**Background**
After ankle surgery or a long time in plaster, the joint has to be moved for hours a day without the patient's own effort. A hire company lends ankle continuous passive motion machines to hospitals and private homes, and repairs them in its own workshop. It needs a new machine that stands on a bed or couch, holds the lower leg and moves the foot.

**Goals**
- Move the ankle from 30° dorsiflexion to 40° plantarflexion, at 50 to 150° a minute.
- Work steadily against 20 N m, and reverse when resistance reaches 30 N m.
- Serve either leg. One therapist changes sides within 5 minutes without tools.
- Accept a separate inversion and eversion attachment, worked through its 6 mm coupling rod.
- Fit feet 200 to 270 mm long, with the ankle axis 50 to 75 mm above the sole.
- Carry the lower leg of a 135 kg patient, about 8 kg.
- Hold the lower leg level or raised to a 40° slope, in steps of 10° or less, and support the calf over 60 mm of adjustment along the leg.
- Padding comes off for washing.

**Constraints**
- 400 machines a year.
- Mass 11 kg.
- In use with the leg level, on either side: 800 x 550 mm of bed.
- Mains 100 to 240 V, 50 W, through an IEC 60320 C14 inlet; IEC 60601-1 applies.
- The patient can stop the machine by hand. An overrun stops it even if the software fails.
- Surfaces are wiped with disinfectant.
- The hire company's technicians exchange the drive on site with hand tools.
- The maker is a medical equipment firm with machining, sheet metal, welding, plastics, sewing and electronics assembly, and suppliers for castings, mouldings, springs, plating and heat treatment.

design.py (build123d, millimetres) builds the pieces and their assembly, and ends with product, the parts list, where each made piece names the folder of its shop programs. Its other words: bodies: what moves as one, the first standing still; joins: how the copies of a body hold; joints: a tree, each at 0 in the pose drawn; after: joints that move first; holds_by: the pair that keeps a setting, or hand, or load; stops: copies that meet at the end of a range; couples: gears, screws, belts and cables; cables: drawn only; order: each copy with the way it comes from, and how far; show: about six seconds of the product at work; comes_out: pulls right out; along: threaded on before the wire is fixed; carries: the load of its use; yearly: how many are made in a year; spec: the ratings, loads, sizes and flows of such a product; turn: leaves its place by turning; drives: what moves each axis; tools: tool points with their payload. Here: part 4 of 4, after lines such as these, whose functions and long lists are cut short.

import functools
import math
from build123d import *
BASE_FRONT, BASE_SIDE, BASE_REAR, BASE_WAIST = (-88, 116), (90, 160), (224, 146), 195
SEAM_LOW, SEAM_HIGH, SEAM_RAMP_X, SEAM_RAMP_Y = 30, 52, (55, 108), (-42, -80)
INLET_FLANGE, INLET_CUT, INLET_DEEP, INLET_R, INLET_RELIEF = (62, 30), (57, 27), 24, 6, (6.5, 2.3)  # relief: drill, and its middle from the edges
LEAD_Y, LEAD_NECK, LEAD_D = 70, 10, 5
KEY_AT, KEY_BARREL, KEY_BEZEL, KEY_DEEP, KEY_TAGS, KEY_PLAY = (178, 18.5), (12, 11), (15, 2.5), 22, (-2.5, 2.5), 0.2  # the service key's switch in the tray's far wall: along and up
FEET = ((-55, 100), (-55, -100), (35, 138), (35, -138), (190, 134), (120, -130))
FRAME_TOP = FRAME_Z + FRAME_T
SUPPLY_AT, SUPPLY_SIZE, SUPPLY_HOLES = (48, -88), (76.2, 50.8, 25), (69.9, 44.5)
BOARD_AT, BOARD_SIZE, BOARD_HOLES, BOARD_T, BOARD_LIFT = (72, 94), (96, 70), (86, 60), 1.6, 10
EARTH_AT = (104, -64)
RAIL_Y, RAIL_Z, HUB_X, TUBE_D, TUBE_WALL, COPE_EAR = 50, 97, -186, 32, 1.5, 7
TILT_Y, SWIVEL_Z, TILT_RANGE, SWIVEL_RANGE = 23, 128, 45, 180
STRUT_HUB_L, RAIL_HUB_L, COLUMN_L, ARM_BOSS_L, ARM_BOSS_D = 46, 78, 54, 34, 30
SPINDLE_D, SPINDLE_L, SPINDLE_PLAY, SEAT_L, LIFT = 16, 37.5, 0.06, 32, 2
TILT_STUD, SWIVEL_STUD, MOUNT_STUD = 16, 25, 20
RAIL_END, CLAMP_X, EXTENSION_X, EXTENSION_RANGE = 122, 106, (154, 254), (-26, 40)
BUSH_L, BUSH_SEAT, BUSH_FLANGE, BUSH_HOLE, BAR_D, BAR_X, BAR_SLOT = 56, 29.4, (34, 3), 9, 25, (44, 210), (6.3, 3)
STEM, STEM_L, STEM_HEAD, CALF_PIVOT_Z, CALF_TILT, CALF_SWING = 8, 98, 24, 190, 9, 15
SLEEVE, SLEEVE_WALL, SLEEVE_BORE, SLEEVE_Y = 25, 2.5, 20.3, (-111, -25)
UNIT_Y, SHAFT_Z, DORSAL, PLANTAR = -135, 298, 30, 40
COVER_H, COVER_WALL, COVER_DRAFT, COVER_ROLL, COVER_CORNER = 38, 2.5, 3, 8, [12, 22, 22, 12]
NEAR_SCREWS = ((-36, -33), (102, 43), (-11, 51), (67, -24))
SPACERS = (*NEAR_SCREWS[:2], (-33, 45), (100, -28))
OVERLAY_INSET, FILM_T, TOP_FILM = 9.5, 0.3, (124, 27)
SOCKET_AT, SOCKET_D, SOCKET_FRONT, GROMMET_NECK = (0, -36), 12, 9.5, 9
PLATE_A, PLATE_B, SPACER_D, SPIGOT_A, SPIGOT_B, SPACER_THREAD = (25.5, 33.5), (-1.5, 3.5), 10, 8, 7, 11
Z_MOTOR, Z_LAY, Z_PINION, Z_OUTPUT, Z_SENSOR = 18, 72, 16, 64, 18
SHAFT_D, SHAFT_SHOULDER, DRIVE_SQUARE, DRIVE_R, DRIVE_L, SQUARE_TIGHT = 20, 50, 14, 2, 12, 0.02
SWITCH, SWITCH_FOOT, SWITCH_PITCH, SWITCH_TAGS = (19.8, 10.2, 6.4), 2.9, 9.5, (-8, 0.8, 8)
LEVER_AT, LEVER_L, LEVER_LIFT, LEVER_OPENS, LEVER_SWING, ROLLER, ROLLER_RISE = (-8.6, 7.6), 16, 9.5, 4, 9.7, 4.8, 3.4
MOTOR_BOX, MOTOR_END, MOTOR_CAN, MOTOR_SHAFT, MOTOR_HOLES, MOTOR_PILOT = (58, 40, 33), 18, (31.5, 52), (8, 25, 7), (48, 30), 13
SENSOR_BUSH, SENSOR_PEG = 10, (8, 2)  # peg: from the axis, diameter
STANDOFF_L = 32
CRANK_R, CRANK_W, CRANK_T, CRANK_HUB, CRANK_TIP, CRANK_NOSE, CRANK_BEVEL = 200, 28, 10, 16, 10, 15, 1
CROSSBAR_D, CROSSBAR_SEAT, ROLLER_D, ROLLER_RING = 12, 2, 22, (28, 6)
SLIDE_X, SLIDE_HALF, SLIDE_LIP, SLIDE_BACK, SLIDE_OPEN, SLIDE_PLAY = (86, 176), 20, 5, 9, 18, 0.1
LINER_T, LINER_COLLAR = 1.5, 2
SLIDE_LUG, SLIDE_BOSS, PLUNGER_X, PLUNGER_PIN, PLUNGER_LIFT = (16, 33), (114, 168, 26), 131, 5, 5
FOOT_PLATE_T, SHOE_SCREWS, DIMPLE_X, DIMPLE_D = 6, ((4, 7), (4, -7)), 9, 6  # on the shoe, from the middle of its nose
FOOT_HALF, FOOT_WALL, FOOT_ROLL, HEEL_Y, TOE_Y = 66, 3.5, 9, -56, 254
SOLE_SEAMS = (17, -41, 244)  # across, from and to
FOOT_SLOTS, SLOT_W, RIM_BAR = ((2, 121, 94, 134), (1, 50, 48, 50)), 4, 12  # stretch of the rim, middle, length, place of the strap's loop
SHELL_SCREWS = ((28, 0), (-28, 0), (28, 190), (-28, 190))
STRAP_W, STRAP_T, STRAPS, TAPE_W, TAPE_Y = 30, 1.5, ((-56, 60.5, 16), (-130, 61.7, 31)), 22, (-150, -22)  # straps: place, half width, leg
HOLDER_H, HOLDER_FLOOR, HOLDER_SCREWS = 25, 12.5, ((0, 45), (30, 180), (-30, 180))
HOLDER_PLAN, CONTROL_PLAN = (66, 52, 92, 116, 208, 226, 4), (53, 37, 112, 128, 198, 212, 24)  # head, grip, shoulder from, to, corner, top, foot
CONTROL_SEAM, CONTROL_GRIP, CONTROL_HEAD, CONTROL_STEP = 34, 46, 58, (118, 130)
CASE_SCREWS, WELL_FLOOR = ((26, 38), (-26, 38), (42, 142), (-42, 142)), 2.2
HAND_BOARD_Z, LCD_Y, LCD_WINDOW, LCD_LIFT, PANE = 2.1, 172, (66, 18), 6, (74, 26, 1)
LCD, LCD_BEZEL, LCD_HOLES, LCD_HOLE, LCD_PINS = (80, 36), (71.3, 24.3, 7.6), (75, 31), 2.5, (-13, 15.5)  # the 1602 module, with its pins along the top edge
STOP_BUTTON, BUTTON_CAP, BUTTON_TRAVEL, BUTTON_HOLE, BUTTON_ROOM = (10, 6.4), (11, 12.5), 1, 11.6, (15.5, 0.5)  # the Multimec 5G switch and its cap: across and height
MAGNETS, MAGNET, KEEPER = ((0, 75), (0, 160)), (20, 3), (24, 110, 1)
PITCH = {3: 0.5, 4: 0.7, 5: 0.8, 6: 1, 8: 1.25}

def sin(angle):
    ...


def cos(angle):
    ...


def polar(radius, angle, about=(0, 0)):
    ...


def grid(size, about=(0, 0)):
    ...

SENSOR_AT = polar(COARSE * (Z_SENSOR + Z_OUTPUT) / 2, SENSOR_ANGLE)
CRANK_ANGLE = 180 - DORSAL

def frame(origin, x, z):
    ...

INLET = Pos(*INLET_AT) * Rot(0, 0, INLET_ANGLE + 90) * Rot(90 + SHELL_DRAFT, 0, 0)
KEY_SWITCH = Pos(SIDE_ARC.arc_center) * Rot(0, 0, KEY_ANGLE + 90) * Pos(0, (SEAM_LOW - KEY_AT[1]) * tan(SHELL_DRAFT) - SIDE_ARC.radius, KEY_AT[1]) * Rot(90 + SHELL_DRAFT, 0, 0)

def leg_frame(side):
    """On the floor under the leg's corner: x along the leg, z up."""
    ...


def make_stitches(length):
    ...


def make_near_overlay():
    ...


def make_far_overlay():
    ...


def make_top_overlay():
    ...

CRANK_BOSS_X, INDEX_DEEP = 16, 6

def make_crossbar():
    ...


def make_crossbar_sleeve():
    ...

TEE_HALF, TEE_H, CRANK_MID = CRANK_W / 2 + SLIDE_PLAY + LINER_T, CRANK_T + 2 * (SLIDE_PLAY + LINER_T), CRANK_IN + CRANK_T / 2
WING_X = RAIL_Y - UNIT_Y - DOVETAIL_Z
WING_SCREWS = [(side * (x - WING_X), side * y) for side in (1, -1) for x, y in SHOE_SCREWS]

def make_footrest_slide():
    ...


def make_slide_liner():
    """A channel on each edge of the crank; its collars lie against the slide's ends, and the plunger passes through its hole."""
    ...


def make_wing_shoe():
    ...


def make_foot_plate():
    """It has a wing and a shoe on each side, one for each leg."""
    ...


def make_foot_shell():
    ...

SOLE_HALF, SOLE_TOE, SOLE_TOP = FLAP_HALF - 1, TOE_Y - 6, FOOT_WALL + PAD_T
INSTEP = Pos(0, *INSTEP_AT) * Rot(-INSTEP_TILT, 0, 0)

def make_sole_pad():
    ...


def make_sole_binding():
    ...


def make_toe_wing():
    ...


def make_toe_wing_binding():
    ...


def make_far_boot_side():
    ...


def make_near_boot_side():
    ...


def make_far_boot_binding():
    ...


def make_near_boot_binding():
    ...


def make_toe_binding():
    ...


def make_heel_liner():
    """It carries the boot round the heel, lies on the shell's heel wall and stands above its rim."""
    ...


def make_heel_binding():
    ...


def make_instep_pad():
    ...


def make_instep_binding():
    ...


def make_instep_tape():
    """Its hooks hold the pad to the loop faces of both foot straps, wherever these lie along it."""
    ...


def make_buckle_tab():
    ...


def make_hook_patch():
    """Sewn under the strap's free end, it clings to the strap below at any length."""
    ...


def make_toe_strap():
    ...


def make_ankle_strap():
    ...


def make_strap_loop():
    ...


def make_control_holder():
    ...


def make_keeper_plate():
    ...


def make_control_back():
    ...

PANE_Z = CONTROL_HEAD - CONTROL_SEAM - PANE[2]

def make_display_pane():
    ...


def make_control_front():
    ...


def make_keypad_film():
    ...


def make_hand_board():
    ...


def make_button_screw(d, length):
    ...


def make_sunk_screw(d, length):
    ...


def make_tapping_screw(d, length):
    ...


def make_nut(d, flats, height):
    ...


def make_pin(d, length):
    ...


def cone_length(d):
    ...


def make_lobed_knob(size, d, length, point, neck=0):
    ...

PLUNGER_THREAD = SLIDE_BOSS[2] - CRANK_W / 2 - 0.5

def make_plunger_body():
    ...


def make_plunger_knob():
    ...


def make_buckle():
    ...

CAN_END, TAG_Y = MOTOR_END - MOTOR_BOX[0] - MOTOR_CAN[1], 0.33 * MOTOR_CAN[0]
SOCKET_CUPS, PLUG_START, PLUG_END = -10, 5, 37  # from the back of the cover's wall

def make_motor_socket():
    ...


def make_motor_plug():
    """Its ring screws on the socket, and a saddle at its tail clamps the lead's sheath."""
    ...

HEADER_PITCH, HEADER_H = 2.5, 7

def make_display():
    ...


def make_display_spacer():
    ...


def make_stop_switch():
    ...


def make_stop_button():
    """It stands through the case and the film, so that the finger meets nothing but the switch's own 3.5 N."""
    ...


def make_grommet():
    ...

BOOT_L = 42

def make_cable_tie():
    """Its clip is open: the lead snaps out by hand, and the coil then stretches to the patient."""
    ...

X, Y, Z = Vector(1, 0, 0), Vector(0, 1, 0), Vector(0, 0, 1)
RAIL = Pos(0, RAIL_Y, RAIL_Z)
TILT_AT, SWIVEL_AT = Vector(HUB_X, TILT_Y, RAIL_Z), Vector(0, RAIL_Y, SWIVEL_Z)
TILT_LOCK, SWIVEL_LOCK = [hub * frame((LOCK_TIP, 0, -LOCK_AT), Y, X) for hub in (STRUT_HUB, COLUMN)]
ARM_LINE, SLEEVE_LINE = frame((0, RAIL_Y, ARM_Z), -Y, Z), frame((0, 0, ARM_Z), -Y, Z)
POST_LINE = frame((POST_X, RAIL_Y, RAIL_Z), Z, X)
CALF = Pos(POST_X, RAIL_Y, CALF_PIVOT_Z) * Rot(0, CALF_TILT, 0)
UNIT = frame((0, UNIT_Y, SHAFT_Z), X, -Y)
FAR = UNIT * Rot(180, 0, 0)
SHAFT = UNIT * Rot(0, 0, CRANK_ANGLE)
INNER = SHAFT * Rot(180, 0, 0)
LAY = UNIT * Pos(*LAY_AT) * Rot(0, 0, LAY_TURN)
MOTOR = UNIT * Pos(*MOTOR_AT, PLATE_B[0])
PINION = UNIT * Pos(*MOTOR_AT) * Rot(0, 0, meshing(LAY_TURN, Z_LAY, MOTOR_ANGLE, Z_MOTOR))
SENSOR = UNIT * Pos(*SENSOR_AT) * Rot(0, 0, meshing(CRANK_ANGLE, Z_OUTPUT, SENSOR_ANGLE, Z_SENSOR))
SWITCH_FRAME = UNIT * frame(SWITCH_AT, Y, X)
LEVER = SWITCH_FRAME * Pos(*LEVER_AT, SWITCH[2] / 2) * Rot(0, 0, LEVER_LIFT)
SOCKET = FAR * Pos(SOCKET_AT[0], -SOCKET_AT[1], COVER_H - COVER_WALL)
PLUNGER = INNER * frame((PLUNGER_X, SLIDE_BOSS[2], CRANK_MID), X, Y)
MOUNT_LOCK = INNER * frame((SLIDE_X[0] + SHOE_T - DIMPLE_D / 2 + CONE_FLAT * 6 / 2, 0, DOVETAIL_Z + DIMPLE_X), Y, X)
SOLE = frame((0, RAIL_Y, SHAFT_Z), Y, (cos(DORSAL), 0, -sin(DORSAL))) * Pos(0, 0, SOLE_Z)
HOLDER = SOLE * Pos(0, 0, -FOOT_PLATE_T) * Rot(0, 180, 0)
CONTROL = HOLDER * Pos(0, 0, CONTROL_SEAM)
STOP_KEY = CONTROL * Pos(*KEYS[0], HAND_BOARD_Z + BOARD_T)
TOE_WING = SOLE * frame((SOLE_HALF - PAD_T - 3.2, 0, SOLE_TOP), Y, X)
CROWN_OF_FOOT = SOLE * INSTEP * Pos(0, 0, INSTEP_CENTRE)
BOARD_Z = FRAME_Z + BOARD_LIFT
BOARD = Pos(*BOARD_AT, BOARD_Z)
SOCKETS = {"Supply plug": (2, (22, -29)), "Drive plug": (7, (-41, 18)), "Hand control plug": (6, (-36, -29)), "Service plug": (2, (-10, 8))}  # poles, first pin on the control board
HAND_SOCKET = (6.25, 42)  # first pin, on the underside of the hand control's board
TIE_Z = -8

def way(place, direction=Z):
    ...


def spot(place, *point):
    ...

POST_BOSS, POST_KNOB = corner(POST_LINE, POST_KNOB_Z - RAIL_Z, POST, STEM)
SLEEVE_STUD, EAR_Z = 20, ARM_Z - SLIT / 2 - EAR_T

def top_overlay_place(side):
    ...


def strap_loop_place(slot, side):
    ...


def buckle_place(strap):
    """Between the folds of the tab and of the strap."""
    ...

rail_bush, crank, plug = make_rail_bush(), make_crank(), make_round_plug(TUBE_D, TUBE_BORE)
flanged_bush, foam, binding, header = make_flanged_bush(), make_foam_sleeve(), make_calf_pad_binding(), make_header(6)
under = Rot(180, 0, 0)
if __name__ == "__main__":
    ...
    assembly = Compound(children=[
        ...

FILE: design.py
        *[UNIT * Pos(x, y, COVER_H) * make_button_screw(4, 12) for x, y in NEAR_SCREWS],  # Cover screw
        *[FAR * Pos(x, -y, COVER_H) * make_button_screw(4, 12) for x, y in SPACERS],  # Cover screw
        UNIT * Pos(0, 0, COVER_H) * make_near_overlay(),  # Near overlay-1
        FAR * Pos(0, 0, COVER_H) * make_far_overlay(),  # Far overlay-1
        *[top_overlay_place(side) * make_top_overlay() for side in (-1, 1)],  # Top overlay
        SOCKET * make_motor_socket(),  # Motor socket-1
        SOCKET * Pos(0, 0, COVER_WALL + FILM_T) * make_nut(SOCKET_D, 14, 2),  # Motor socket nut-1
        SOCKET * make_motor_plug(),  # Motor plug-1
        *[place * Pos(0, 0, SHAFT_SHOULDER) * crank for place in (SHAFT, INNER)],  # Crank
        SHAFT * Pos(CRANK_R, 0) * make_crossbar(),  # Crossbar-1
        SHAFT * Pos(CRANK_R, 0) * make_crossbar_sleeve(),  # Crossbar sleeve-1
        UNIT * Pos(*polar(CRANK_R, CRANK_ANGLE), TIE_Z) * make_cable_tie(),  # Cable tie-1
        *[place * Pos(x, 0, SHAFT_SHOULDER + CRANK_HUB) * make_sunk_screw(6, 16) for place in (SHAFT, INNER) for x in (0, CRANK_R)],  # Crank screw, thread lock
        INNER * make_footrest_slide(),  # Footrest slide-1
        *[INNER * frame((PLUNGER_X, side * TEE_HALF, CRANK_MID), X, Y * side) * make_slide_liner() for side in (1, -1)],  # Slide liner
        MOUNT_LOCK * make_lobed_knob(25, 6, MOUNT_STUD, "cone"),  # Mount knob-1
        PLUNGER * make_plunger_body(),  # Plunger body-1
        PLUNGER * make_plunger_knob(),  # Plunger knob-1
        SOLE * Pos(0, 0, -FOOT_PLATE_T) * make_foot_plate(),  # Foot plate-1
        *[SOLE * Rot(0, 0, a) * Pos(-WING_X, 0, -FOOT_PLATE_T) * under * make_wing_shoe() for a in (0, 180)],  # Wing shoe
        *[SOLE * Pos(x, y) * make_button_screw(5, 12) for x, y in WING_SCREWS],  # Foot plate screw, thread lock
        SOLE * make_foot_shell(),  # Foot shell-1
        *[SOLE * Pos(x, y, FOOT_WALL) * make_sunk_screw(4, 8) for x, y in SHELL_SCREWS],  # Foot shell screw
        SOLE * Pos(0, 0, FOOT_WALL) * make_sole_pad(),  # Sole pad-1
        SOLE * Pos(0, 0, FOOT_WALL) * make_sole_binding(),  # Sole binding-1
        *[SOLE * frame((side * SOLE_SEAMS[0], SOLE_SEAMS[1], SOLE_TOP), X, Y) * make_stitches(SOLE_SEAMS[2] - SOLE_SEAMS[1]) for side in (-1, 1)],  # Sole seam
        TOE_WING * make_toe_wing(),  # Toe wing-1
        TOE_WING * make_toe_wing_binding(),  # Toe wing binding-1
        SOLE * INSTEP * make_near_boot_side(),  # Near boot side-1
        SOLE * INSTEP * make_far_boot_side(),  # Far boot side-1
        SOLE * INSTEP * make_near_boot_binding(),  # Near boot binding-1
        SOLE * INSTEP * make_far_boot_binding(),  # Far boot binding-1
        SOLE * INSTEP * make_toe_binding(),  # Toe binding-1
        SOLE * make_heel_liner(),  # Heel liner-1
        SOLE * make_heel_binding(),  # Heel binding-1
        CROWN_OF_FOOT * make_instep_pad(),  # Instep pad-1
        CROWN_OF_FOOT * make_instep_binding(),  # Instep binding-1
        CROWN_OF_FOOT * make_instep_tape(),  # Instep tape-1
        SOLE * INSTEP * Pos(0, STRAPS[0][0], 0) * make_toe_strap(),  # Toe strap-1
        SOLE * INSTEP * Pos(0, STRAPS[1][0], 0) * make_ankle_strap(),  # Ankle strap-1
        *[strap_loop_place(slot, side) * make_strap_loop() for slot in FOOT_SLOTS for side in (-1, 1)],  # Strap loop
        *[SOLE * INSTEP * Pos(-half, y, -leg) * Rot(0, 0, 180) * make_buckle_tab() for y, half, leg in STRAPS],  # Buckle tab
        *[buckle_place(strap) * make_buckle() for strap in STRAPS],  # Buckle
        *[CROWN_OF_FOOT * Pos(0, y, 0) * make_hook_patch() for y, _, _ in STRAPS],  # Hook patch
        HOLDER * make_control_holder(),  # Control holder-1
        *[HOLDER * Pos(x, y, HOLDER_FLOOR) * make_sunk_screw(4, 18) for x, y in HOLDER_SCREWS],  # Holder screw
        *[HOLDER * Pos(x, y, HOLDER_FLOOR) * make_pin(*MAGNET) for x, y in MAGNETS],  # Magnet
        HOLDER * Pos(0, (MAGNETS[0][1] + MAGNETS[1][1]) / 2, HOLDER_FLOOR + MAGNET[1]) * make_keeper_plate(),  # Keeper plate-1
        CONTROL * make_control_back(),  # Hand control back-1
        CONTROL * make_control_front(),  # Hand control front-1
        CONTROL * Pos(0, 0, HAND_BOARD_Z) * make_hand_board(),  # Hand control board-1
        CONTROL * Pos(0, LCD_Y, HAND_BOARD_Z + BOARD_T) * make_display(),  # Display-1
        *[CONTROL * Pos(x, y, HAND_BOARD_Z + BOARD_T + LCD_LIFT / 2) * make_display_spacer() for x, y in grid(LCD_HOLES, (0, LCD_Y))],  # Display spacer
        CONTROL * Pos(0, LCD_Y, PANE_Z) * make_display_pane(),  # Display pane-1
        CONTROL * Pos(*HAND_SOCKET, HAND_BOARD_Z) * Rot(0, 180, 0) * header,  # Hand control plug-2
        CONTROL * Pos(0, 0, CONTROL_GRIP - CONTROL_SEAM) * make_keypad_film(),  # Keypad film-1
        STOP_KEY * make_stop_switch(),  # Stop switch-1
        STOP_KEY * make_stop_button(),  # Stop button-1
        *[CONTROL * Pos(x, y, HAND_BOARD_Z - WELL_FLOOR) * under * make_tapping_screw(2.9, 9.5) for x, y in CASE_SCREWS],  # Case screw
        CONTROL * frame((0, CONTROL_PLAN[6], 0), X, -Y) * make_grommet(),  # Grommet-1
    ])


# ---------------------------------------------------------------- the product

def copies(name, last=1, first=1):
    return [f"{name}-{k}" for k in range(first, last + 1)]


def one(*names):
    return [name if name[-1].isdigit() else f"{name}-1" for name in names]


def made(material, finish, *names, **more):
    return {name: {"folder": name.lower().replace(" ", "_"), "material": material, "finish": finish, **more} for name in names}


def unit(name, material, finish, grams, **more):
    return {"bought": name, "material": material, "finish": finish, "grams": grams, **more}


def thread(male, d, z0, z1, pitch=None, at=(0, 0)):
    return {"male": male, "d": d, "pitch": pitch or PITCH[d], "from": [*at, z0], "to": [*at, z1]}


def put(names, direction=Z, travel=60, path=None):
    names = names if isinstance(names, list) else [names] if names[0] == "@" else one(names)
    return {"put": names, "path": path} if path else {"put": names, "from": direction, "travel": travel}


def first(name):
    return {"put": one(name)}


def sewn(*names):
    return [{"put": one(name), "in_place": "threaded"} for name in names]


def group(name, *steps):
    return {"group": name, "steps": list(steps)}


def joined(kind, *pairs):
    return [[*one(a, b), kind] for a, b in pairs]


def reset(joint, angle):
    """A toothed joint is unlocked, lifted, turned, seated and locked."""
    moves = ({f"{joint} lock": LOCK_TURN}, {f"{joint}.slide": LIFT}, {f"{joint}.turn": angle}, {f"{joint}.slide": 0}, {f"{joint} lock": 0})
    return [{"move": move, "seconds": seconds} for move, seconds in zip(moves, (0.4, 0.2, 1.2, 0.2, 0.4))]


def coil(body, line, radius, turns):
    """Points and headings of a lead that winds round a line."""
    def at(t):
        ahead = line % t
        across = (X - ahead * ahead.X).normalized()
        return line @ t + (across * cos(360 * turns * t) + ahead.cross(across) * sin(360 * turns * t)) * radius
    return [(body, at(k / (4 * turns)), at(k / (4 * turns) + 0.0002) - at(k / (4 * turns))) for k in range(4 * turns)]


def cable(d, finish, *points):
    return {"d": d, "finish": finish, "through": [[body, Vector(at), Vector(heading).normalized()] for body, at, heading in points]}


TEAL, GREY, WHITE, BLACK, STEEL = "#35b0a0 plastic", "#b4b2a6 plastic", "#eeeaec plastic", "black plastic", "mild steel S235"
GEAR_MOTOR = "worm gear motor 24 V 10 rpm, 3.5 N m, 58 x 40, shaft 8 x 25 in ball bearings"
POTENTIOMETER = "precision potentiometer 10k, three turns, 22 mm, D shaft 6 mm, locating peg"
INLET_UNIT = "IEC appliance inlet with switch and two fuses 5 x 20, C14, 250 V, snap-in"
PLUNGER_UNIT = "index plunger M10x1, pin 5, travel 5"
SWITCH_UNIT = "subminiature microswitch with roller lever, 20 mm, SS-01GL2 pattern, changeover, gold contacts, solder tags"
STOP_UNIT = "push button switch Multimec 5G, normally closed, 3.5 N, 1 mm travel, through-hole, with a red 11 mm cap"
KEY_UNIT = "miniature key switch, 12 mm with flats, spring return, 1 NO, solder tags, with its nut"
SOCKET_UNIT = "circular panel socket GX12, 7 poles, keyed, with its nut"
LOCK_TURN, MOUNT_TURN = 630, 900  # degrees of a locking knob that free its teeth or its shoe; it can be screwed right out
STEM_FLOOR = RAIL_Z - math.sqrt(BUSH_SEAT ** 2 - STEM ** 2) / 2
CRANK_WAY, SOLE_UP = way(SHAFT, X), way(SOLE)
SENSOR_LUGS = spot(UNIT, SENSOR_AT[0] + 14.5, SENSOR_AT[1], PLATE_B[0] - 10)
MOTOR_TAGS = [spot(MOTOR, CAN_END - 8, side * TAG_Y, -MOTOR_BOX[2] / 2) for side in (-1, 1)]
DRIVE_FORK, PLUG_TAIL = spot(SOCKET, 0, 0, SOCKET_CUPS), spot(SOCKET, 0, 0, PLUG_END)
LIMIT_TAGS = [spot(SWITCH_FRAME, x, -SWITCH_FOOT - 6.4, SWITCH[2] / 2) for x in SWITCH_TAGS[::2]]  # common and normally closed
TIE_EYE = spot(UNIT, *polar(CRANK_R, CRANK_ANGLE), TIE_Z + 1.5) - Z * (ROLLER_D / 2 + 4.5)
COIL = Edge.make_spline([Vector(-180, -128, 152), Vector(-173, -168, 356)], [Vector(0, -0.4, 1), Vector(0, 0.25, 1)])
STROKE = [{"move": {"flexion": -DORSAL - PLANTAR}, "seconds": 2.5}, {"move": {"flexion": 0}, "seconds": 2.5}]
BOSSES = copies("Front boss", 2) + copies("Rear boss", 2) + copies("Arch boss", 2)
PLUG_TOP = {name: spot(BOARD, at[0] + (poles - 1) * HEADER_PITCH / 2, at[1] - 0.5, BOARD_T + HEADER_H) for name, (poles, at) in SOCKETS.items()}
SUPPLY_IN, SUPPLY_OUT = [Vector(SUPPLY_AT[0] + side * (SUPPLY_SIZE[0] / 2 - 4), SUPPLY_AT[1], BOARD_Z + 12) for side in (1, -1)]

# For the other leg the footrest is taken off its dovetail, the arm is swung 180 degrees, the therapist holds the service key turned while the cranks run over the top, and the footrest goes back on by its other wing.
# The footrest and coupling rod for inversion and eversion take the same dovetail, with the arm swung 90 degrees; of that kit only the rod's guide is built
product = {
    "name": "Ankle continuous passive motion machine",
    "yearly": 400,
    "pieces": {
        **made("ABS V0", GREY, "Base tray"),  # tray and cover are the fire enclosure of the mains parts
        **made("ABS V0", TEAL, "Base cover"),
        **made("ABS", GREY, "Front boss", "Rear boss", "Arch boss", "Seam strip"),
        **made("aluminium 5754-H22", "aluminium", "Base frame"),
        **made("aluminium 6063-T6", "chrome", "Handle"),
        **made("structural steel S355", "zinc steel", "Far gear plate"),
        **made("galvanised steel DX51D", "zinc steel", "Keeper plate"),
        **made("aluminium 6063-T6", "#7d786a paint", "Spine"),
        **made("PVC", BLACK, "Spine strip"),
        **made(STEEL, "chrome", "Strut flange", "Strut", "Front rail", "Rear rail", "Clamp boss", "Extension tube", "Grip tube", "Calf post", "Corner boss", "Clevis", "Calf plate", "Arm", "Sleeve", "Plain ear", "Tapped ear", "Guide eye"),
        **made("structural steel S355", "chrome", "Strut hub", "Column", "Calf stem", "Motor bracket", "Motor lug"),
        **made("steel C45", "chrome", "Rail hub", "Arm boss"),
        **made("acetal (POM)", WHITE, "Rail bush", "Friction spacer", "Guide bush", "Sensor pinion", "Slide liner"),
        **made("acetal (POM)", BLACK, "Crossbar sleeve"),
        **made("aluminium 6061-T6", "aluminium", "Inner bar", "Near gear plate", "Bearing carrier", "Switch block", "Nut strip"),
        **made("aluminium 6061-T6", "#a5a485 anodised aluminium", "Crank"),
        **made("aluminium 6061-T6", "#a3a39b anodised aluminium", "Footrest slide"),
        **made("aluminium 6061-T6", "#35b0a0 paint", "Foot plate"),
        **made("free-cutting steel 11SMnPb30", "blackened steel", "Spacer", "Hard stop post"),
        **made("stainless steel 303", "stainless steel", "Crossbar", "Wing shoe"),
        **made("alloy steel 42CrMo4", "steel", "Motor pinion", "Lay shaft", "Lay wheel", "Output wheel", "Output shaft"),
        **made("ABS", WHITE, "Near motor cover", "Far motor cover"),
        **made("PC", TEAL, "Near overlay", "Far overlay", "Top overlay"),
        **made("PC", TEAL, "Keypad film", flexible=True),
        **made("PC", "clear plastic", "Display pane"),
        **made("PETG", "#dde2e2 plastic", "Foot shell", "Calf shell"),
        **made("fabric", "#b9b8b6 fabric", "Sole pad", "Toe wing", "Calf pad", "Strap tongue", "Instep tape"),
        **made("fabric", "#8d959c fabric", "Near boot side", "Far boot side", "Heel liner"),
        **made("fabric", "#77757a fabric", "Instep pad", "Calf strap"),
        **made("fabric", "#8a8689 fabric", "Toe strap", "Ankle strap", "Strap loop", "Buckle tab", "Hook patch", "Tongue hook tape"),
        **made("ABS", "#77716a plastic", "Control holder"),
        **made("ABS", "#34373c plastic", "Hand control back", "Hand control front"),
        **made("FR4", "green circuit board", "Control board", "Hand control board"),
        **{name: unit("piping cord 5 mm, polyester fabric, by the metre", "fabric", "#1fa9b4 fabric", grams)
           for name, grams in (("Calf pad binding", 4), ("Calf strap binding", 4), ("Tongue binding", 5), ("Sole binding", 2), ("Toe wing binding", 1), ("Near boot binding", 2), ("Far boot binding", 2), ("Instep binding", 4),
                               ("Toe binding", 0.3), ("Heel binding", 3))},
        **{name: unit("sewing thread, polyester, by the reel", "fabric", "#8a8689 fabric", grams) for name, grams in (("Sole seam", 0.2), ("Tongue seam", 0.02))},
        "Foam sleeve": unit("foam grip hose 20 x 32, by the metre", "foam", "black foam", 14),
        "Foot": {"bought": "FOOT 20x4"},
        "Base screw": {"bought": "TAPPING 4.2x19"},
        "Case screw": {"bought": "TAPPING 2.9x9.5"},
        **{name: {"bought": size} for name, size in (
            ("Spine screw", "ISO7380 M5x12"), ("Handle bolt", "ISO7380 M5x35"), ("Handle nut", "ISO7040 M5"), ("Board standoff", "STANDOFF M3x10"), ("Board screw", "ISO7380 M3x6"), ("Earth stud", "STUD M4x12"),
            ("Earth nut", "ISO10511 M4"), ("Flange screw", "ISO7380 M5x16"), ("Bar screw", "ISO7380 M5x12"), ("Pivot nut", "ISO10511 M6"), ("Calf screw", "ISO10642 M4x8"),
            ("Guide screw", "ISO4026 M3x5"), ("Lug screw, thread lock", "ISO7380 M5x12"), ("Carrier screw, thread lock", "ISO10642 M4x12"), ("Bearing outer ring", "BEARING 6804"), ("Bearing inner ring", "BEARING 6804"),
            ("Motor screw, thread lock", "ISO7380 M4x10"), ("Pinion screw, thread lock", "ISO4026 M4x5"), ("Holder screw", "ISO10642 M4x18"), ("Magnet", "MAGNET 20x3"),
            ("Block screw, thread lock", "ISO7380 M3x16"), ("Switch screw, thread lock", "ISO4762 M2x16"), ("Switch washer", "ISO7089 M2"))},
        **{name: {"bought": size, "material": "stainless steel", "finish": "stainless steel"} for name, size in (
            ("Cover screw", "ISO7380 M4x12"), ("Crank screw, thread lock", "ISO10642 M6x16"), ("Foot plate screw, thread lock", "ISO7380 M5x12"), ("Foot shell screw", "ISO10642 M4x8"),
            ("Arm stop screw, thread lock", "ISO4762 M4x6"))},
        "Pivot screw": unit("slotted truss head screw M6x35", "stainless steel", "stainless steel", 11, threads=[thread(True, 6, -20, -35)]),
        "Mains inlet": unit(INLET_UNIT, "pa6", BLACK, 35),
        "Mains switch": unit(INLET_UNIT, "pc", BLACK, 2),
        "Power supply": unit("medical open frame power supply 100-240 V to 24 V, 1.25 A, 30 W", "circuit board", "green circuit board", 70),
        "Supply plug": unit("keyed header and plug, 2 poles, 2.5 mm, 3 A", "nylon", "white nylon", 1),
        "Service plug": unit("keyed header and plug, 2 poles, 2.5 mm, 3 A", "nylon", "white nylon", 1),
        "Drive plug": unit("keyed header and plug, 7 poles, 2.5 mm, 3 A", "nylon", "white nylon", 2),
        "Hand control plug": unit("keyed header and plug, 6 poles, 2.5 mm, 3 A", "nylon", "white nylon", 2),
        "Earth terminal": unit("ring terminal M4", "copper", "tin", 1),
        "Lead boot": unit("moulded-on strain relief boot for a 5 mm cable, 10 mm hole", "rubber", "black rubber", 5),
        "Grommet": unit("moulded-on strain relief grommet for a 5 mm cable, 9 mm hole", "rubber", "black rubber", 1),
        "Cable tie": unit("cable tie with an open clip for a 5 mm cable, 3 mm", "nylon", "white nylon", 0.5, flexible=True),
        "Tube plug": unit("tube end plug for tube dia. 32 x 1.5", "polyethylene", BLACK, 3),
        "Grip plug": unit("tube end plug for tube dia. 16 x 1.5", "polyethylene", BLACK, 1),
        "Arm plug": unit("tube end plug for tube 20 x 20 x 2", "polyethylene", BLACK, 1),
        "Side grip": unit("push-on handle grip for a 16 mm tube", "rubber", "black rubber", 28),
        "Tilt knob": unit("three-wing knob 72, M8x16 stud with hardened cone point", "pa6", BLACK, 34, threads=[thread(True, 8, cone_length(8), TILT_STUD)]),
        "Swivel knob": unit("lobed knob 40 with a long hub, M8x25 stud with hardened cone point", "pa6", BLACK, 33, threads=[thread(True, 8, cone_length(8), SWIVEL_STUD)]),
        "Rail knob": unit("lobed knob 38, M8x24 stud with dog point", "pa6", BLACK, 25, threads=[thread(True, 8, 5.5, 24)]),
        "Calf knob": unit("lobed knob 32, M5x12 stud", "pa6", BLACK, 12, threads=[thread(True, 5, 0, 12)]),
        "Slide knob": unit("lobed knob 36, M6x20 stud", "pa6", BLACK, 19, threads=[thread(True, 6, 0, SLEEVE_STUD)]),
        "Mount knob": unit("lobed knob 25, M6x20 stud with cone point", "pa6", BLACK, 10, threads=[thread(True, 6, cone_length(6), MOUNT_STUD)]),
        "Plunger body": unit(PLUNGER_UNIT, "steel", "blackened steel", 13, threads=[thread(True, 10, 0, -PLUNGER_THREAD, 1)]),
        "Plunger knob": unit(PLUNGER_UNIT, "steel pin with a pa6 knob", BLACK, 12),
        "Cover standoff": unit("hexagon standoff M4x32, male and female", "brass", "nickel", 13, threads=[thread(True, 4, 0, -10), thread(False, 4, STANDOFF_L, STANDOFF_L - 10)]),
        "Flanged bush": unit("flanged plain bush 10 x 12 x 7, bronze and PTFE", "bronze", "bronze", 3),
        "Stop pin": unit("hardened dowel pin ISO 8734 5 m6 x 16", "bearing steel 100Cr6, hardened", "steel", 2.4),
        "Lay key": unit("parallel key DIN6885 B 5 x 5 x 8", "steel", "steel", 1.6),
        "Output key": unit("parallel key DIN6885 B 6 x 6 x 10", "steel", "steel", 2.8),
        "Circlip": unit("shaft circlip DIN 471 20 x 1.2, groove 19 x 1.3", "spring steel", "blackened steel", 1.3, flexible=True),
        "Hub circlip": unit("shaft circlip DIN 471 16 x 1, groove 15.2 x 1.1", "spring steel", "blackened steel", 0.76, flexible=True),
        "Worm gearbox": unit(GEAR_MOTOR, "zinc alloy", "zinc alloy", 230, threads=[thread(False, 4, 0, -6, at=at) for at in grid(MOTOR_HOLES, (MOTOR_END - MOTOR_BOX[0] / 2, 0))]),
        "Motor": unit(GEAR_MOTOR, "nickel steel", "nickel", 160),
        "Motor tags": unit(GEAR_MOTOR, "brass", "brass", 0.22),
        "Gear motor shaft": unit(GEAR_MOTOR, "steel", "steel", 21.5),
        "Potentiometer": unit(POTENTIOMETER, "pbt and brass", "blue plastic", 16, threads=[thread(True, SENSOR_BUSH, 0, 7.8, 0.75)]),
        "Potentiometer nut": unit(POTENTIOMETER, "brass", "nickel", 1.2, threads=[thread(False, SENSOR_BUSH, 0, 2, 0.75)]),
        "Potentiometer shaft": unit(POTENTIOMETER, "stainless steel", "steel", 4),
        "Limit switch": unit(SWITCH_UNIT, "pbt", BLACK, 1.6),
        "Limit switch lever": unit(SWITCH_UNIT, "stainless steel with an acetal roller", "stainless steel", 0.3),
        "Motor socket": unit(SOCKET_UNIT, "zinc alloy and bakelite", "nickel", 5, threads=[thread(True, SOCKET_D, 0, SOCKET_FRONT, 1)]),
        "Motor socket nut": unit(SOCKET_UNIT, "brass", "nickel", 1, threads=[thread(False, SOCKET_D, 0, 2, 1)]),
        "Motor plug": unit("circular cable plug GX12, 7 poles, keyed, with a cable clamp", "zinc alloy and bakelite", "nickel", 11, threads=[thread(False, SOCKET_D, PLUG_START, SOCKET_FRONT, 1)]),
        "Display": unit("character LCD module 1602, 16 x 2, 80 x 36, 5 V, on its pin header", "glass and circuit board", "#6f8f5a plastic", 32),
        "Display spacer": unit("snap-in board spacer 6 mm, for 2.5 mm holes", "nylon", "white nylon", 0.1, flexible=True),
        "Stop switch": unit(STOP_UNIT, "pps", BLACK, 1),
        "Stop button": unit(STOP_UNIT, "abs", "red plastic", 0.6),
        "Key switch": unit(KEY_UNIT, "zinc alloy and pbt", "nickel", 11, threads=[thread(True, KEY_BARREL[0], 0, -10, 0.75)]),
        "Key switch nut": unit(KEY_UNIT, "brass", "nickel", 1, threads=[thread(False, KEY_BARREL[0], 0, 2, 0.75)]),
        "Buckle": unit("wire loop for 30 mm webbing", "steel", "nickel", 4),
    },
    "bodies": {
        "base": one("Base tray"),
        "tilt knob": one("Tilt knob"),
        "rail": one("Rail hub", "Front rail", "Column", "Rear rail", "Clamp boss", "Rail knob", "Rail bush-1", "Stop pin-1", "Hub circlip-1", "Tube plug-2", "Tube plug-3"),
        "swivel knob": one("Swivel knob"),
        "extension": one("Inner bar", "Rail bush-2", "Extension tube", "Bar screw", "Grip tube", "Side grip", "Grip plug", "Tube plug-4", "Calf post", "Corner boss-1", "Calf knob"),
        "stem": one("Calf stem"),
        "calf support": [*one("Clevis", "Calf plate", "Pivot screw", "Pivot nut", "Calf shell", "Calf pad", "Calf strap", "Strap tongue", "Tongue binding", "Tongue hook tape", "Tongue seam"), *copies("Friction spacer", 2), *copies("Calf screw", 2),
                         *copies("Calf pad binding", 2), *copies("Calf strap binding", 2)],
        "arm": one("Arm boss", "Arm", "Arm plug", "Stop pin-2", "Hub circlip-2", "Arm stop screw, thread lock"),
        "motor unit": [*one("Sleeve", "Plain ear", "Tapped ear", "Slide knob", "Guide eye", "Guide bush", "Guide screw", "Motor bracket", "Motor lug", "Far gear plate", "Near gear plate", "Bearing carrier", "Hard stop post",
                            "Worm gearbox", "Motor", "Motor tags", "Potentiometer", "Potentiometer nut", "Switch block", "Nut strip", "Limit switch", "Near motor cover", "Far motor cover", "Near overlay", "Far overlay",
                            "Motor socket", "Motor socket nut", "Motor plug"),
                       *copies("Lug screw, thread lock", 4), *copies("Spacer", 4), *copies("Cover standoff", 4), *copies("Carrier screw, thread lock", 3), *copies("Bearing outer ring", 2), *copies("Flanged bush", 2),
                       *copies("Motor screw, thread lock", 4), *copies("Block screw, thread lock", 2), *copies("Switch screw, thread lock", 2), *copies("Switch washer", 2), *copies("Cover screw", 8), *copies("Top overlay", 2)],
        "limit lever": one("Limit switch lever"),
        "motor shaft": one("Gear motor shaft", "Motor pinion", "Pinion screw, thread lock"),
        "lay shaft": one("Lay shaft", "Lay key", "Lay wheel"),
        "sensor shaft": one("Potentiometer shaft", "Sensor pinion"),
        "cranks": [*one("Output shaft", "Output key", "Output wheel", "Crossbar", "Crossbar sleeve", "Cable tie"), *copies("Circlip", 2), *copies("Bearing inner ring", 2), *copies("Crank", 2), *copies("Crank screw, thread lock", 4)],
        "slide": [*one("Footrest slide", "Plunger body"), *copies("Slide liner", 2)],
        "mount knob": one("Mount knob"),
        "footrest": [*one("Foot plate", "Foot shell", "Sole pad", "Sole binding", "Toe wing", "Toe wing binding", "Near boot side", "Far boot side", "Near boot binding", "Far boot binding", "Toe binding",
                          "Heel liner", "Heel binding", "Instep pad", "Instep binding", "Instep tape", "Toe strap", "Ankle strap", "Control holder", "Hand control back", "Hand control front", "Hand control board", "Display", "Display pane", "Hand control plug-2",
                          "Keypad film", "Stop switch", "Grommet", "Keeper plate"),
                     *copies("Wing shoe", 2), *copies("Foot plate screw, thread lock", 4), *copies("Foot shell screw", 4), *copies("Strap loop", 4), *copies("Buckle tab", 2), *copies("Buckle", 2), *copies("Hook patch", 2),
                     *copies("Holder screw", 3), *copies("Magnet", 2), *copies("Display spacer", 4), *copies("Case screw", 4), *copies("Sole seam", 2)],
        "plunger": one("Plunger knob"),
        "stop button": one("Stop button"),
    },
    "joins": [
        # TIG welds, made before plating
        *joined("weld", ("Strut", "Strut flange"), ("Strut", "Strut hub"), ("Front rail", "Rail hub"), ("Front rail", "Column"), ("Rear rail", "Column"), ("Clamp boss", "Rear rail"),
                ("Grip tube", "Extension tube"), ("Calf post", "Extension tube"), ("Corner boss-1", "Calf post"), ("Calf plate", "Clevis"), ("Arm", "Arm boss"), ("Plain ear", "Sleeve"), ("Tapped ear", "Sleeve"),
                ("Guide eye", "Sleeve"), ("Motor bracket", "Sleeve"), ("Motor lug", "Motor bracket")),
        *joined("press", *[(name, "Base frame") for name in copies("Board standoff", 8)], ("Earth stud", "Base frame"), ("Stop pin-1", "Rail hub"), ("Stop pin-2", "Arm boss"),
                ("Tube plug-1", "Strut hub"), ("Tube plug-2", "Rail hub"), ("Tube plug-3", "Column"), ("Tube plug-4", "Extension tube"), ("Grip plug", "Grip tube"), ("Side grip", "Grip tube"), ("Arm plug", "Arm"),
                ("Rail bush-1", "Rear rail"), ("Rail bush-2", "Extension tube"), *[(name, "Handle") for name in copies("Foam sleeve", 2)], *[(name, "Near gear plate") for name in copies("Spacer", 4)],
                ("Flanged bush-1", "Far gear plate"), ("Flanged bush-2", "Near gear plate"), ("Hard stop post", "Near gear plate"),
                ("Bearing outer ring-1", "Near gear plate"), ("Bearing outer ring-2", "Bearing carrier"),
                ("Bearing inner ring-2", "Output shaft"), ("Output wheel", "Output shaft"), ("Lay wheel", "Lay shaft"), ("Crank-1", "Output shaft"), ("Crank-2", "Output shaft"),
                ("Lay key", "Lay shaft"), ("Output key", "Output shaft"), ("Sensor pinion", "Potentiometer shaft")),

        *joined("snap", ("Mains inlet", "Base tray"), *[(name, "Output shaft") for name in copies("Circlip", 2)], ("Hub circlip-1", "Rail hub"), ("Hub circlip-2", "Arm boss"),
                *[(name, board) for name in copies("Display spacer", 4) for board in ("Hand control board", "Display")]),
        *joined("glue", *[(name, "Base tray") for name in copies("Foot", len(FEET))], *[(name, "Base cover") for name in BOSSES], *[(name, "Base tray") for name in copies("Seam strip", 3)], ("Spine strip", "Spine"),
                ("Near overlay", "Near motor cover"), ("Far overlay", "Far motor cover"), ("Top overlay-1", "Far motor cover"), ("Top overlay-2", "Near motor cover"), ("Keypad film", "Hand control front"),
                ("Display pane", "Hand control front"),
                ("Magnet-1", "Control holder"), ("Magnet-2", "Control holder"), ("Keeper plate", "Hand control back"),
                ("Sole pad", "Foot shell"), ("Calf pad", "Calf shell"), ("Toe strap", "Instep tape"), ("Ankle strap", "Instep tape")),  # the pads cling to hook tape and peel off for washing
        *joined("solder", ("Supply plug", "Control board"), ("Drive plug", "Control board"), ("Hand control plug-1", "Control board"), ("Service plug", "Control board"),
                ("Hand control plug-2", "Hand control board"), ("Display", "Hand control board"), ("Stop switch", "Hand control board")),
        *joined("magnet", ("Keeper plate", "Magnet-1"), ("Keeper plate", "Magnet-2")),
        *joined("tie", ("Cable tie", "Crossbar sleeve"), ("Buckle-1", "Buckle tab-1"), ("Buckle-2", "Buckle tab-2"), ("Buckle-1", "Toe strap"), ("Buckle-2", "Ankle strap"),
                ("Calf strap", "Calf shell"), *[(name, "Foot shell") for name in copies("Strap loop", 4)]),
        # Each foot strap is sewn to its far loop and carries the instep pad by its hook tape; its near end is free. Loops and tabs are drawn without their stitched laps
        *joined("sew", ("Sole binding", "Sole pad"), ("Near boot side", "Sole pad"), ("Far boot side", "Sole pad"), ("Near boot binding", "Near boot side"), ("Far boot binding", "Far boot side"),
                ("Instep binding", "Instep pad"), ("Instep tape", "Instep pad"), ("Strap loop-1", "Buckle tab-1"), ("Strap loop-2", "Toe strap"),
                ("Strap loop-3", "Buckle tab-2"), ("Strap loop-4", "Ankle strap"), ("Strap tongue", "Calf strap"), ("Tongue binding", "Strap tongue"),
                ("Tongue hook tape", "Strap tongue"), ("Tongue seam", "Strap tongue"), ("Heel liner", "Sole pad"), ("Heel liner", "Near boot side"), ("Heel liner", "Far boot side"), ("Heel binding", "Heel liner"),
                ("Toe binding", "Near boot side"), *[(name, "Sole pad") for name in copies("Sole seam", 2)],
                ("Hook patch-1", "Toe strap"), ("Hook patch-2", "Ankle strap"), ("Toe wing", "Sole pad"), ("Toe wing binding", "Toe wing"),
                *[(name, "Calf pad") for name in copies("Calf pad binding", 2)], *[(name, "Calf strap") for name in copies("Calf strap binding", 2)]),
    ],
    "joints": [
        {"name": "tilt lock", "type": "screw", "on": "base", "moves": "tilt knob", "at": TILT_LOCK.position, "axis": way(TILT_LOCK), "pitch": PITCH[8], "range": [0, LOCK_TURN]},
        {"name": "tilt", "type": "turn-slide", "on": "base", "moves": "rail", "at": TILT_AT, "axis": Y, "range": {"slide": [0, LIFT], "turn": [-TILT_RANGE, 0]},
         "after": {"tilt lock": LOCK_TURN, "tilt.slide": LIFT}, "holds_by": one("Strut hub", "Rail hub")},
        {"name": "swivel lock", "type": "screw", "on": "rail", "moves": "swivel knob", "at": SWIVEL_LOCK.position, "axis": way(SWIVEL_LOCK), "pitch": PITCH[8], "range": [0, LOCK_TURN]},
        {"name": "swivel", "type": "turn-slide", "on": "rail", "moves": "arm", "at": SWIVEL_AT, "axis": Z, "range": {"slide": [0, LIFT], "turn": [-SWIVEL_RANGE, 0]},
         "after": {"swivel lock": LOCK_TURN, "swivel.slide": LIFT}, "holds_by": one("Column", "Arm boss")},
        {"name": "rail extension", "type": "slide", "on": "rail", "moves": "extension", "at": RAIL.position, "axis": X, "range": list(EXTENSION_RANGE), "holds_by": one("Rail knob", "Inner bar")},
        # It is used up to 40, which leaves 30 of the stem in the post; further up it comes out
        {"name": "calf height", "type": "slide", "on": "extension", "moves": "stem", "at": POST_LINE.position, "axis": Z, "range": [STEM_FLOOR + STEM_L - CALF_PIVOT_Z, 75], "comes_out": True,
         "holds_by": one("Calf knob", "Calf stem")},
        {"name": "calf tilt", "type": "hinge", "on": "stem", "moves": "calf support", "at": CALF.position, "axis": Y, "range": [-CALF_SWING - CALF_TILT, CALF_SWING - CALF_TILT],
         "holds_by": one("Friction spacer-1", "Calf stem")},
        # From the arm's boss out to the stop screw
        {"name": "motor slide", "type": "slide", "on": "arm", "moves": "motor unit", "at": SLEEVE_LINE.position, "axis": -Y, "range": [SLEEVE_Y[1] - RAIL_Y + ARM_BOSS_D / 2, 0], "holds_by": one("Sleeve", "Arm")},
        # The stroke for the leg that is set up; for the other leg it is 120 to 190, and the hard stops lie at -80 and 200
        {"name": "flexion", "type": "hinge", "on": "motor unit", "moves": "cranks", "at": UNIT.position, "axis": Y, "range": [-DORSAL - PLANTAR, 0]},
        {"name": "lay shaft", "type": "hinge", "on": "motor unit", "moves": "lay shaft", "at": LAY.position, "axis": Y},
        {"name": "motor shaft", "type": "hinge", "on": "motor unit", "moves": "motor shaft", "at": PINION.position, "axis": Y},
        {"name": "sensor shaft", "type": "hinge", "on": "motor unit", "moves": "sensor shaft", "at": SENSOR.position, "axis": Y},
        {"name": "limit switch", "type": "hinge", "on": "motor unit", "moves": "limit lever", "at": LEVER.position, "axis": -way(LEVER), "range": [0, LEVER_SWING], "holds_by": one("Limit switch", "Limit switch lever")},
        # The plunger locks it at five places, 15 apart; the range runs on past them to the crossbar and the crank's hub
        {"name": "footrest slide", "type": "slide", "on": "cranks", "moves": "slide", "at": PLUNGER.position, "axis": -CRANK_WAY, "range": [-15.6, SLIDE_X[0] - LINER_COLLAR - CRANK_BOSS_X - 0.1],
         "after": {"plunger": PLUNGER_LIFT}, "holds_by": one("Plunger knob", "Crank-2")},
        {"name": "plunger", "type": "slide", "on": "slide", "moves": "plunger", "at": PLUNGER.position, "axis": way(PLUNGER), "range": [0, PLUNGER_LIFT], "holds_by": one("Plunger body", "Plunger knob")},
        {"name": "mount lock", "type": "screw", "on": "slide", "moves": "mount knob", "at": MOUNT_LOCK.position, "axis": way(MOUNT_LOCK), "pitch": PITCH[6], "range": [0, MOUNT_TURN]},
        {"name": "footrest mount", "type": "slide", "on": "slide", "moves": "footrest", "at": MOUNT_LOCK.position, "axis": Y, "range": [0, 45], "comes_out": True,
         "after": {"mount lock": MOUNT_TURN}, "holds_by": one("Mount knob", "Wing shoe-1")},
        {"name": "stop key", "type": "slide", "on": "footrest", "moves": "stop button", "at": STOP_KEY.position, "axis": -way(STOP_KEY), "range": [0, BUTTON_TRAVEL], "holds_by": one("Stop switch", "Stop button")},
    ],
    # With its knob right out, each toothed joint still hangs on its circlip
    "stops": [{"joint": "tilt.slide", "at": LIFT, "between": one("Hub circlip-1", "Strut hub")}, {"joint": "swivel.slide", "at": LIFT, "between": one("Hub circlip-2", "Column")}],
    "couples": [
        {"follows": "lay shaft", "drive": "flexion", "ratio": -Z_OUTPUT / Z_PINION, "between": one("Lay shaft", "Output wheel")},
        {"follows": "motor shaft", "drive": "lay shaft", "ratio": -Z_LAY / Z_MOTOR, "between": one("Motor pinion", "Lay wheel")},
        {"follows": "sensor shaft", "drive": "flexion", "ratio": -Z_OUTPUT / Z_SENSOR, "between": one("Sensor pinion", "Output wheel")},
    ],
    # The gear motor's 10 rpm and 3.5 N m become 3.7 degrees a second and 50 N m through 16 : 1; the controller holds them to 150 degrees a minute and reverses at 30 N m.
    # The programs of the two controllers are not part of this design
    "drives": [{"joint": "flexion", "by": one("Worm gearbox", "Gear motor shaft"), "rated": 20, "peak": 30, "speed": 2.5}],
    "tools": [{"on": "Foot shell-1", "at": spot(SOLE, 0, 60, FOOT_WALL), "payload_kg": 3}],
    "carries": [{"on": one("Calf shell"), "newtons": 50}, {"on": one("Foot shell"), "newtons": 30}],  # the lower leg of a 135 kg user
    # Mains, 100 to 240 V, 50 VA: inlet, two fuses T 1 A and two-pole switch, then two cores to the power supply; the earth core goes to a stud on the frame.
    # 24 V, 1.25 A: power supply to J1 of the control board; through the switch Q1 to the bridge U3, which limits the motor to 0.54 A.
    # U4 reads the motor's own current, on a shunt in its lead, and the controller reverses at 0.40 A, or 30 N m at the foot.
    # 5 V, 0.15 A: regulator U1 on the control board, for its controller, the relay K1, the potentiometer and the hand control.
    # Motor, potentiometer and limit switch: J2, seven cores in the drive lead, which plugs into the motor unit. The worm locks itself, so there is no brake.
    # Hand control: J3, six cores in the coiled lead: 5 V, ground, two of the serial link, stop and start.
    # Stop loop: 5 V, the normally closed stop key, K1's own contact with the start key across it, the limit switch, K1's coil; K1's second contact turns Q1 on. The stop key, an overrun
    # or a broken core drops K1 without the controllers, and it stays dropped. The start key bridges neither the stop key nor the limit switch, so after an overrun it does nothing.
    # Service key: J5, two wires. While it is held against its spring it bridges the limit switch, never the stop key, and Q4 cuts the bridge's ceiling to 0.19 A, 14 N m at most.
    # The controller reads the loop behind the stop key, the start key, the limit switch and the service key, and keeps K1 off if one of them is stuck or a core is shorted.
    "cables": [
        cable(2, "brown plastic", ("base", spot(INLET, 0, 0, -INLET_DEEP - 8), -way(INLET)), ("base", SUPPLY_IN + Vector(22, -3, 14), -X), ("base", SUPPLY_IN - Y * 3, -Z)),
        cable(2, "blue plastic", ("base", spot(INLET, 10, 0, -INLET_DEEP - 8), -way(INLET)), ("base", SUPPLY_IN + Vector(22, 3, 14), -X), ("base", SUPPLY_IN + Y * 3, -Z)),
        cable(2, "#9ab52a plastic", ("base", spot(INLET, -18, 0, -INLET_DEEP - 8), -way(INLET)), ("base", (132, -78, 15), Y), ("base", (EARTH_AT[0] + 15.5, EARTH_AT[1], FRAME_TOP + 2.8), -X)),
        *[cable(1.6, colour, ("base", SUPPLY_OUT + Y * k, Z), ("base", (40, -60 + k, 52), (1, 0.5, 0)), ("base", (88 + k, 0, 45), Y), ("base", PLUG_TOP["Supply plug"] + X * k, -Z))
          for k, colour in ((-1.25, "red plastic"), (1.25, "black plastic"))],
        *[cable(1.2, "white plastic", ("base", spot(KEY_SWITCH, x, 0, -KEY_DEEP - 4), -way(KEY_SWITCH)), ("base", (155, 112 + x / 2, 30), (-1, 0, 0.6)), ("base", (90, 104 + x / 2, 44), -X),
                ("base", PLUG_TOP["Service plug"] - X * x / 2, -Z)) for x in KEY_TAGS],
        cable(LEAD_D, "black rubber", ("base", PLUG_TOP["Drive plug"], Z), ("base", PLUG_TOP["Drive plug"] + Vector(-20, -5, 20), (-1, -0.4, 0)), ("base", (-25, 60, 53), (-1, -0.1, -0.1)),
              ("base", (BASE_FRONT[0] + 8, LEAD_Y, SEAM_LOW), -X), ("base", (BASE_FRONT[0] - BOOT_L, LEAD_Y, SEAM_LOW), -X), ("base", (-150, 95, 50), (0.2, 0.7, 1)), ("rail", (-105, 92, 112), (1, -0.4, 0.5)),
              ("rail", (-62, 40, 124), (0.4, -1, 0.1)), ("arm", (-42, -8, 152), (0.3, -0.4, 1)), ("motor unit", (-12, -36, 228), (0.3, -0.15, 1)), ("motor unit", PLUG_TAIL, -Y), ("motor unit", PLUG_TAIL - Y * 9, -Y)),
        *[cable(1.4, colour, ("motor unit", DRIVE_FORK - X * 2 + Z * (k - 1), -Y), ("motor unit", spot(UNIT, -22, -20, -19 - 1.5 * k), (-0.5, 0, 1)), ("motor unit", spot(UNIT, -24.5, 4, -22 - k), (-0.2, 0, 1)),
                ("motor unit", tag + Vector(-6, k, -7), Z), ("motor unit", tag, X)) for tag, k, colour in zip(MOTOR_TAGS, (0, 2), ("red plastic", "black plastic"))],
        *[cable(1, "white plastic", ("motor unit", DRIVE_FORK - Z * (k + 1), -Y), ("motor unit", spot(UNIT, -16, -34 - k, -23), (-1, 0.2, 0.5)), ("motor unit", tag + Vector(-k, 7, -4), Z), ("motor unit", tag, -Y))
          for tag, k in zip(LIMIT_TAGS, (0, 1.3))],
        *[cable(1, colour, ("motor unit", DRIVE_FORK + X * 2 + Z * k, -Y), ("motor unit", spot(UNIT, 18, k - 36, -23), X), ("motor unit", spot(UNIT, 52, k - 36, -23), X),
                ("motor unit", SENSOR_LUGS + Y * (4 * k), -X)) for k, colour in ((-1.25, "orange plastic"), (0, "yellow plastic"), (1.25, "grey plastic"))],
        # The coil hangs from the clip on the crossbar while the hand control is stowed; unclipped, its 1.5 m of lead reach the patient. Here it swings with the cranks
        cable(LEAD_D, "black rubber", ("base", PLUG_TOP["Hand control plug"], Z), ("base", (62, 42, 48), (0.6, -1, 0)), ("base", (66, -25, 42), -Y), ("base", (25, -57, 48), -X), ("base", (-30, -57, 48), -X),
              ("base", (BASE_FRONT[0] + 8, -LEAD_Y, SEAM_LOW), -X), ("base", (BASE_FRONT[0] - BOOT_L, -LEAD_Y, SEAM_LOW), -X), ("base", (-182, -78, 64), (-1, -0.3, 0.9)),
              ("cranks", COIL @ 0 + Vector(-2, -6, -12), (0.3, -0.2, 1)), *coil("cranks", COIL, 6.5, 36), ("cranks", COIL @ 1 + Vector(3, 2, 10), (0, 0.6, 1)), ("cranks", TIE_EYE, Y), ("cranks", spot(INNER, 175, -30, 60), (0.5, 1, -0.2)),
              ("footrest", spot(CONTROL, 40, -14, 6), way(CONTROL, -X)), ("footrest", spot(CONTROL, 0, CONTROL_PLAN[6] - 10, 0), way(CONTROL, Y)), ("footrest", spot(CONTROL, 0, CONTROL_PLAN[6] + 4, 0), way(CONTROL, Y))),
        cable(1.6, "grey plastic", ("footrest", spot(CONTROL, 0, CONTROL_PLAN[6] + 4, 0), way(CONTROL, (0, 1, -0.6))), ("footrest", spot(CONTROL, 0, 36, -10), way(CONTROL, Y)),
              ("footrest", spot(CONTROL, 0, HAND_SOCKET[1] - 0.5, HAND_BOARD_Z - HEADER_H), way(CONTROL))),
    ],
    # The welded groups go to the plater before their pins, bushes and plugs go in, and the leads are laid before the covers close; neither is a step here
    "order": [
        first("Base tray"), put(copies("Foot", len(FEET)), -Z, 10), put(one("Mains inlet", "Mains switch"), way(INLET), 45), put(copies("Seam strip", 3), Z, 15),
        group("handle", first("Handle"), {"put": one("Foam sleeve-1"), "along": "Handle-1"}, {"put": one("Foam sleeve-2"), "along": "Handle-1"}),
        group("chassis", first("Base frame"), put(copies("Board standoff", 8) + one("Earth stud"), -Z, 15), put("@handle"),
              *[step for side, names in ((-1, (2, 1)), (1, (4, 3))) for out in [way(leg_frame(side), Y) * side] for step in (put(copies("Handle bolt", *names), out, 35), put(copies("Handle nut", *names), -out, 12))],
              put("Spine"), put(copies("Spine screw", 4), -Z, 15), put("Spine strip", Z, 10), put("Earth terminal", Z, 15), put("Earth nut", Z, 15), put("Power supply", Z, 40),
              group("control board", first("Control board"), put(one("Supply plug", "Drive plug", "Hand control plug-1", "Service plug"), Z, 10)), put("@control board", Z, 40), put(copies("Board screw", 8), Z, 15)),
        put("@chassis", Z, 80), put(copies("Lead boot", 2), Z, 20), put("Key switch", way(KEY_SWITCH), 30), put("Key switch nut", -way(KEY_SWITCH), 26),
        group("cover", first("Base cover"), put(BOSSES, -Z)), put("@cover", Z, 80), put(copies("Base screw", 6), -Z, 25),
        group("strut", first("Strut flange"), put("Strut", -X), put("Strut hub", (-1, 0, 1))), put("@strut", -X, 30), put(copies("Flange screw", 4), -X, 20),
        group("drive",
              first("Far gear plate"), put("Flanged bush-1", -Y, 10), group("carrier", first("Bearing carrier"), put(one("Bearing outer ring-2", "Bearing inner ring-2"), Y, 10)),
              put("@carrier", Y, 10), put(copies("Carrier screw, thread lock", 3), -Y, 15),
              group("gear motor", {"put": one("Worm gearbox", "Motor", "Motor tags", "Gear motor shaft")}), put("@gear motor", Y, 30), put(copies("Motor screw, thread lock", 4), -Y, 12),
              put("Motor pinion", -Y, 22), put("Pinion screw, thread lock", way(PINION, X), 8), put(one("Potentiometer", "Potentiometer shaft"), Y, 20), put("Potentiometer nut", -Y, 15), put("Sensor pinion", -Y, 10),
              group("limit switch", first("Switch block"), put(one("Limit switch", "Limit switch lever"), X, 10), put("Nut strip", X, 10),
                    put(copies("Switch washer", 2), -X, 10), put(copies("Switch screw, thread lock", 2), -X, 20)),
              put("@limit switch", Y, 15), put(copies("Block screw, thread lock", 2), Y, 20),
              group("output shaft", first("Output shaft"), put("Output key", CRANK_WAY, 10), put("Output wheel", Y, 80)),
              put("@output shaft", -Y, 70), put("Circlip-1", Y, 30),
              group("lay shaft", first("Lay shaft"), put("Lay key", way(LAY, X), 10), put("Lay wheel", -Y, 20)), put("@lay shaft", -Y, 30),
              group("near plate", first("Near gear plate"), put(copies("Spacer", 4) + one("Flanged bush-2", "Hard stop post"), Y, 25), put(one("Bearing outer ring-1", "Bearing inner ring-1"), -Y, 10)),
              put("@near plate", -Y, 65), put(copies("Cover standoff", 4), Y, 15), put("Circlip-2", -Y, 30),
              group("slide", first("Sleeve"), put("Motor bracket", -X, 10), put("Motor lug", -Y, 10), put(one("Plain ear", "Tapped ear"), -X, 10), put("Guide eye", Z, 10), put("Guide bush", Y, 15), put("Guide screw", Z, 8)),
              put("@slide", path=[Y * 9, -Z * 50]), put(copies("Lug screw, thread lock", 4), Y, 12),
              group("far cover", first("Far motor cover"), put("Far overlay", Y, 15), put("Top overlay-1", Z, 5), put("Motor socket", -Y, 15), put("Motor socket nut", Y, 12)),
              put("@far cover", Y, 65), put(copies("Cover screw", 8, 5), Y, 15),
              group("near cover", first("Near motor cover"), put("Near overlay", -Y, 15), put("Top overlay-2", Z, 5)), put("@near cover", -Y, 65), put(copies("Cover screw", 4), -Y, 15),
              group("footrest slide", first("Footrest slide"), *[put(name, path=[-way(PLUNGER) * side * 10, -Y * 25]) for name, side in zip(copies("Slide liner", 2), (1, -1))]),
              group("inner crank", first("Crank-2"), put("@footrest slide", CRANK_WAY, 135), put(one("Plunger body", "Plunger knob"), way(PLUNGER), 25)), put("@inner crank", Y, 14), put("Crank screw, thread lock-3", Y, 20),
              put("Crossbar", -Y, 10), put("Crank screw, thread lock-4", Y, 20), put("Crossbar sleeve", -Y, 120), *sewn("Cable tie"), put("Crank-1", -Y, 15), put(copies("Crank screw, thread lock", 2), -Y, 20)),
        group("arm", first("Arm boss"), put("Arm", -Y, 15), put("Stop pin-2", -Z, 12), put("Arm plug", -Y, 12), put("@drive", -Y, 95), put("Arm stop screw, thread lock", -Z, 10), put("Slide knob", -Z, 25)),
        group("rail", first("Column"), put("Front rail", -X, 20), put("Rail hub", -X, 40), put("Rear rail", X, 20), put("Clamp boss", -Y, 10), put("Stop pin-1", -Y, 12), put("Tube plug-2", Y, 12),
              put("Rail bush-1", X, 62), put("@arm", Z, 45), put("Hub circlip-2", -Z, 22), put("Tube plug-3", -Z, 12), put("Swivel knob", Y, 20)),
        put("@rail", Y, 45), put("Hub circlip-1", -Y, 20), put("Tube plug-1", -Y, 12), put("Tilt knob", -X, 20), put("Motor plug", Y, 12),
        group("extension", first("Extension tube"), put("Grip tube", Y, 50), put("Calf post", Z, 10), put("Corner boss-1", way(POST_BOSS), 10), put("Rail bush-2", -X, 62), put("Inner bar", -X, 65),
              put("Bar screw", -Z, 15), put("Tube plug-4", X, 12), put("Grip plug", -Y, 12), put("Side grip", Y, 105)),
        put("@extension", X, 90), put("Rail knob", -Y, 25),
        group("clevis", first("Clevis"), put("Calf plate", way(CALF), 10), put("Calf stem", -Z, 30), put(copies("Friction spacer", 2), -way(CALF), 30), put("Pivot screw", -Y, 40), put("Pivot nut", Y, 15),
              put("Calf shell", way(CALF), 30), put(copies("Calf screw", 2), way(CALF), 15),
              group("calf pad", first("Calf pad"), *sewn(*copies("Calf pad binding", 2))), put("@calf pad", way(CALF), 70), *sewn("Calf strap", *copies("Calf strap binding", 2), "Strap tongue", "Tongue binding", "Tongue hook tape", "Tongue seam")),
        put("@clevis", Z, 80), put("Calf knob", way(POST_KNOB), 15),
        group("footrest", first("Foot plate"), put(copies("Wing shoe", 2), -SOLE_UP, 10), put(copies("Foot plate screw, thread lock", 4), SOLE_UP, 15),
              put("Foot shell", SOLE_UP, 20), put(copies("Foot shell screw", 4), SOLE_UP, 15),
              group("holder", first("Control holder"), put(copies("Magnet", 2), -SOLE_UP, 20)), put("@holder", -SOLE_UP, 20), put(copies("Holder screw", 3), -SOLE_UP, 30),
              group("boot", first("Sole pad"), *sewn("Sole binding", *copies("Sole seam", 2)), put("Heel liner", SOLE_UP, 10), put("Near boot side", SOLE_UP + way(SOLE, Y), 10), put("Far boot side", SOLE_UP + way(SOLE, Y), 10),
                    *sewn("Near boot binding", "Far boot binding", "Toe binding", "Heel binding", "Toe wing", "Toe wing binding")), put("@boot", SOLE_UP, 90),
              group("instep", first("Instep pad"), *sewn("Instep binding", "Instep tape")), put("@instep", SOLE_UP, 30),
              *sewn(*copies("Strap loop", 4)), put(copies("Buckle", 2), -Y, 15), *sewn(*copies("Buckle tab", 2), "Toe strap", "Ankle strap", *copies("Hook patch", 2))),
        put("@footrest", Y, 45), put("Mount knob", way(MOUNT_LOCK), 15),
        group("hand control", first("Hand control back"), put("Keeper plate", SOLE_UP, 5), put("Grommet", -SOLE_UP, 15),
              group("hand board", first("Hand control board"), put(copies("Display spacer", 4), -SOLE_UP, 10), put("Display", -SOLE_UP, 10), put(one("Stop switch", "Stop button"), -SOLE_UP, 10),
                    put("Hand control plug-2", SOLE_UP, 10)), put("@hand board", -SOLE_UP, 20),
              put("Hand control front", -SOLE_UP, 30), put(copies("Case screw", 4), SOLE_UP, 30), put(one("Keypad film", "Display pane"), -SOLE_UP, 8)),
        put("@hand control", -SOLE_UP, 30),
    ],
    "show": [*STROKE, *reset("tilt", -22.5), {"move": {"rail extension": 25, "calf height": 20}, "seconds": 1}, *STROKE, {"move": {"rail extension": 0, "calf height": 0}, "seconds": 1}, *reset("tilt", 0),
             *reset("swivel", -90), *reset("swivel", 0)],
    "spec": {"grams": 11000, "volts": 230, "watts": 50, "loads": [{"joint": "flexion", "newton_metres": 30}]},
}
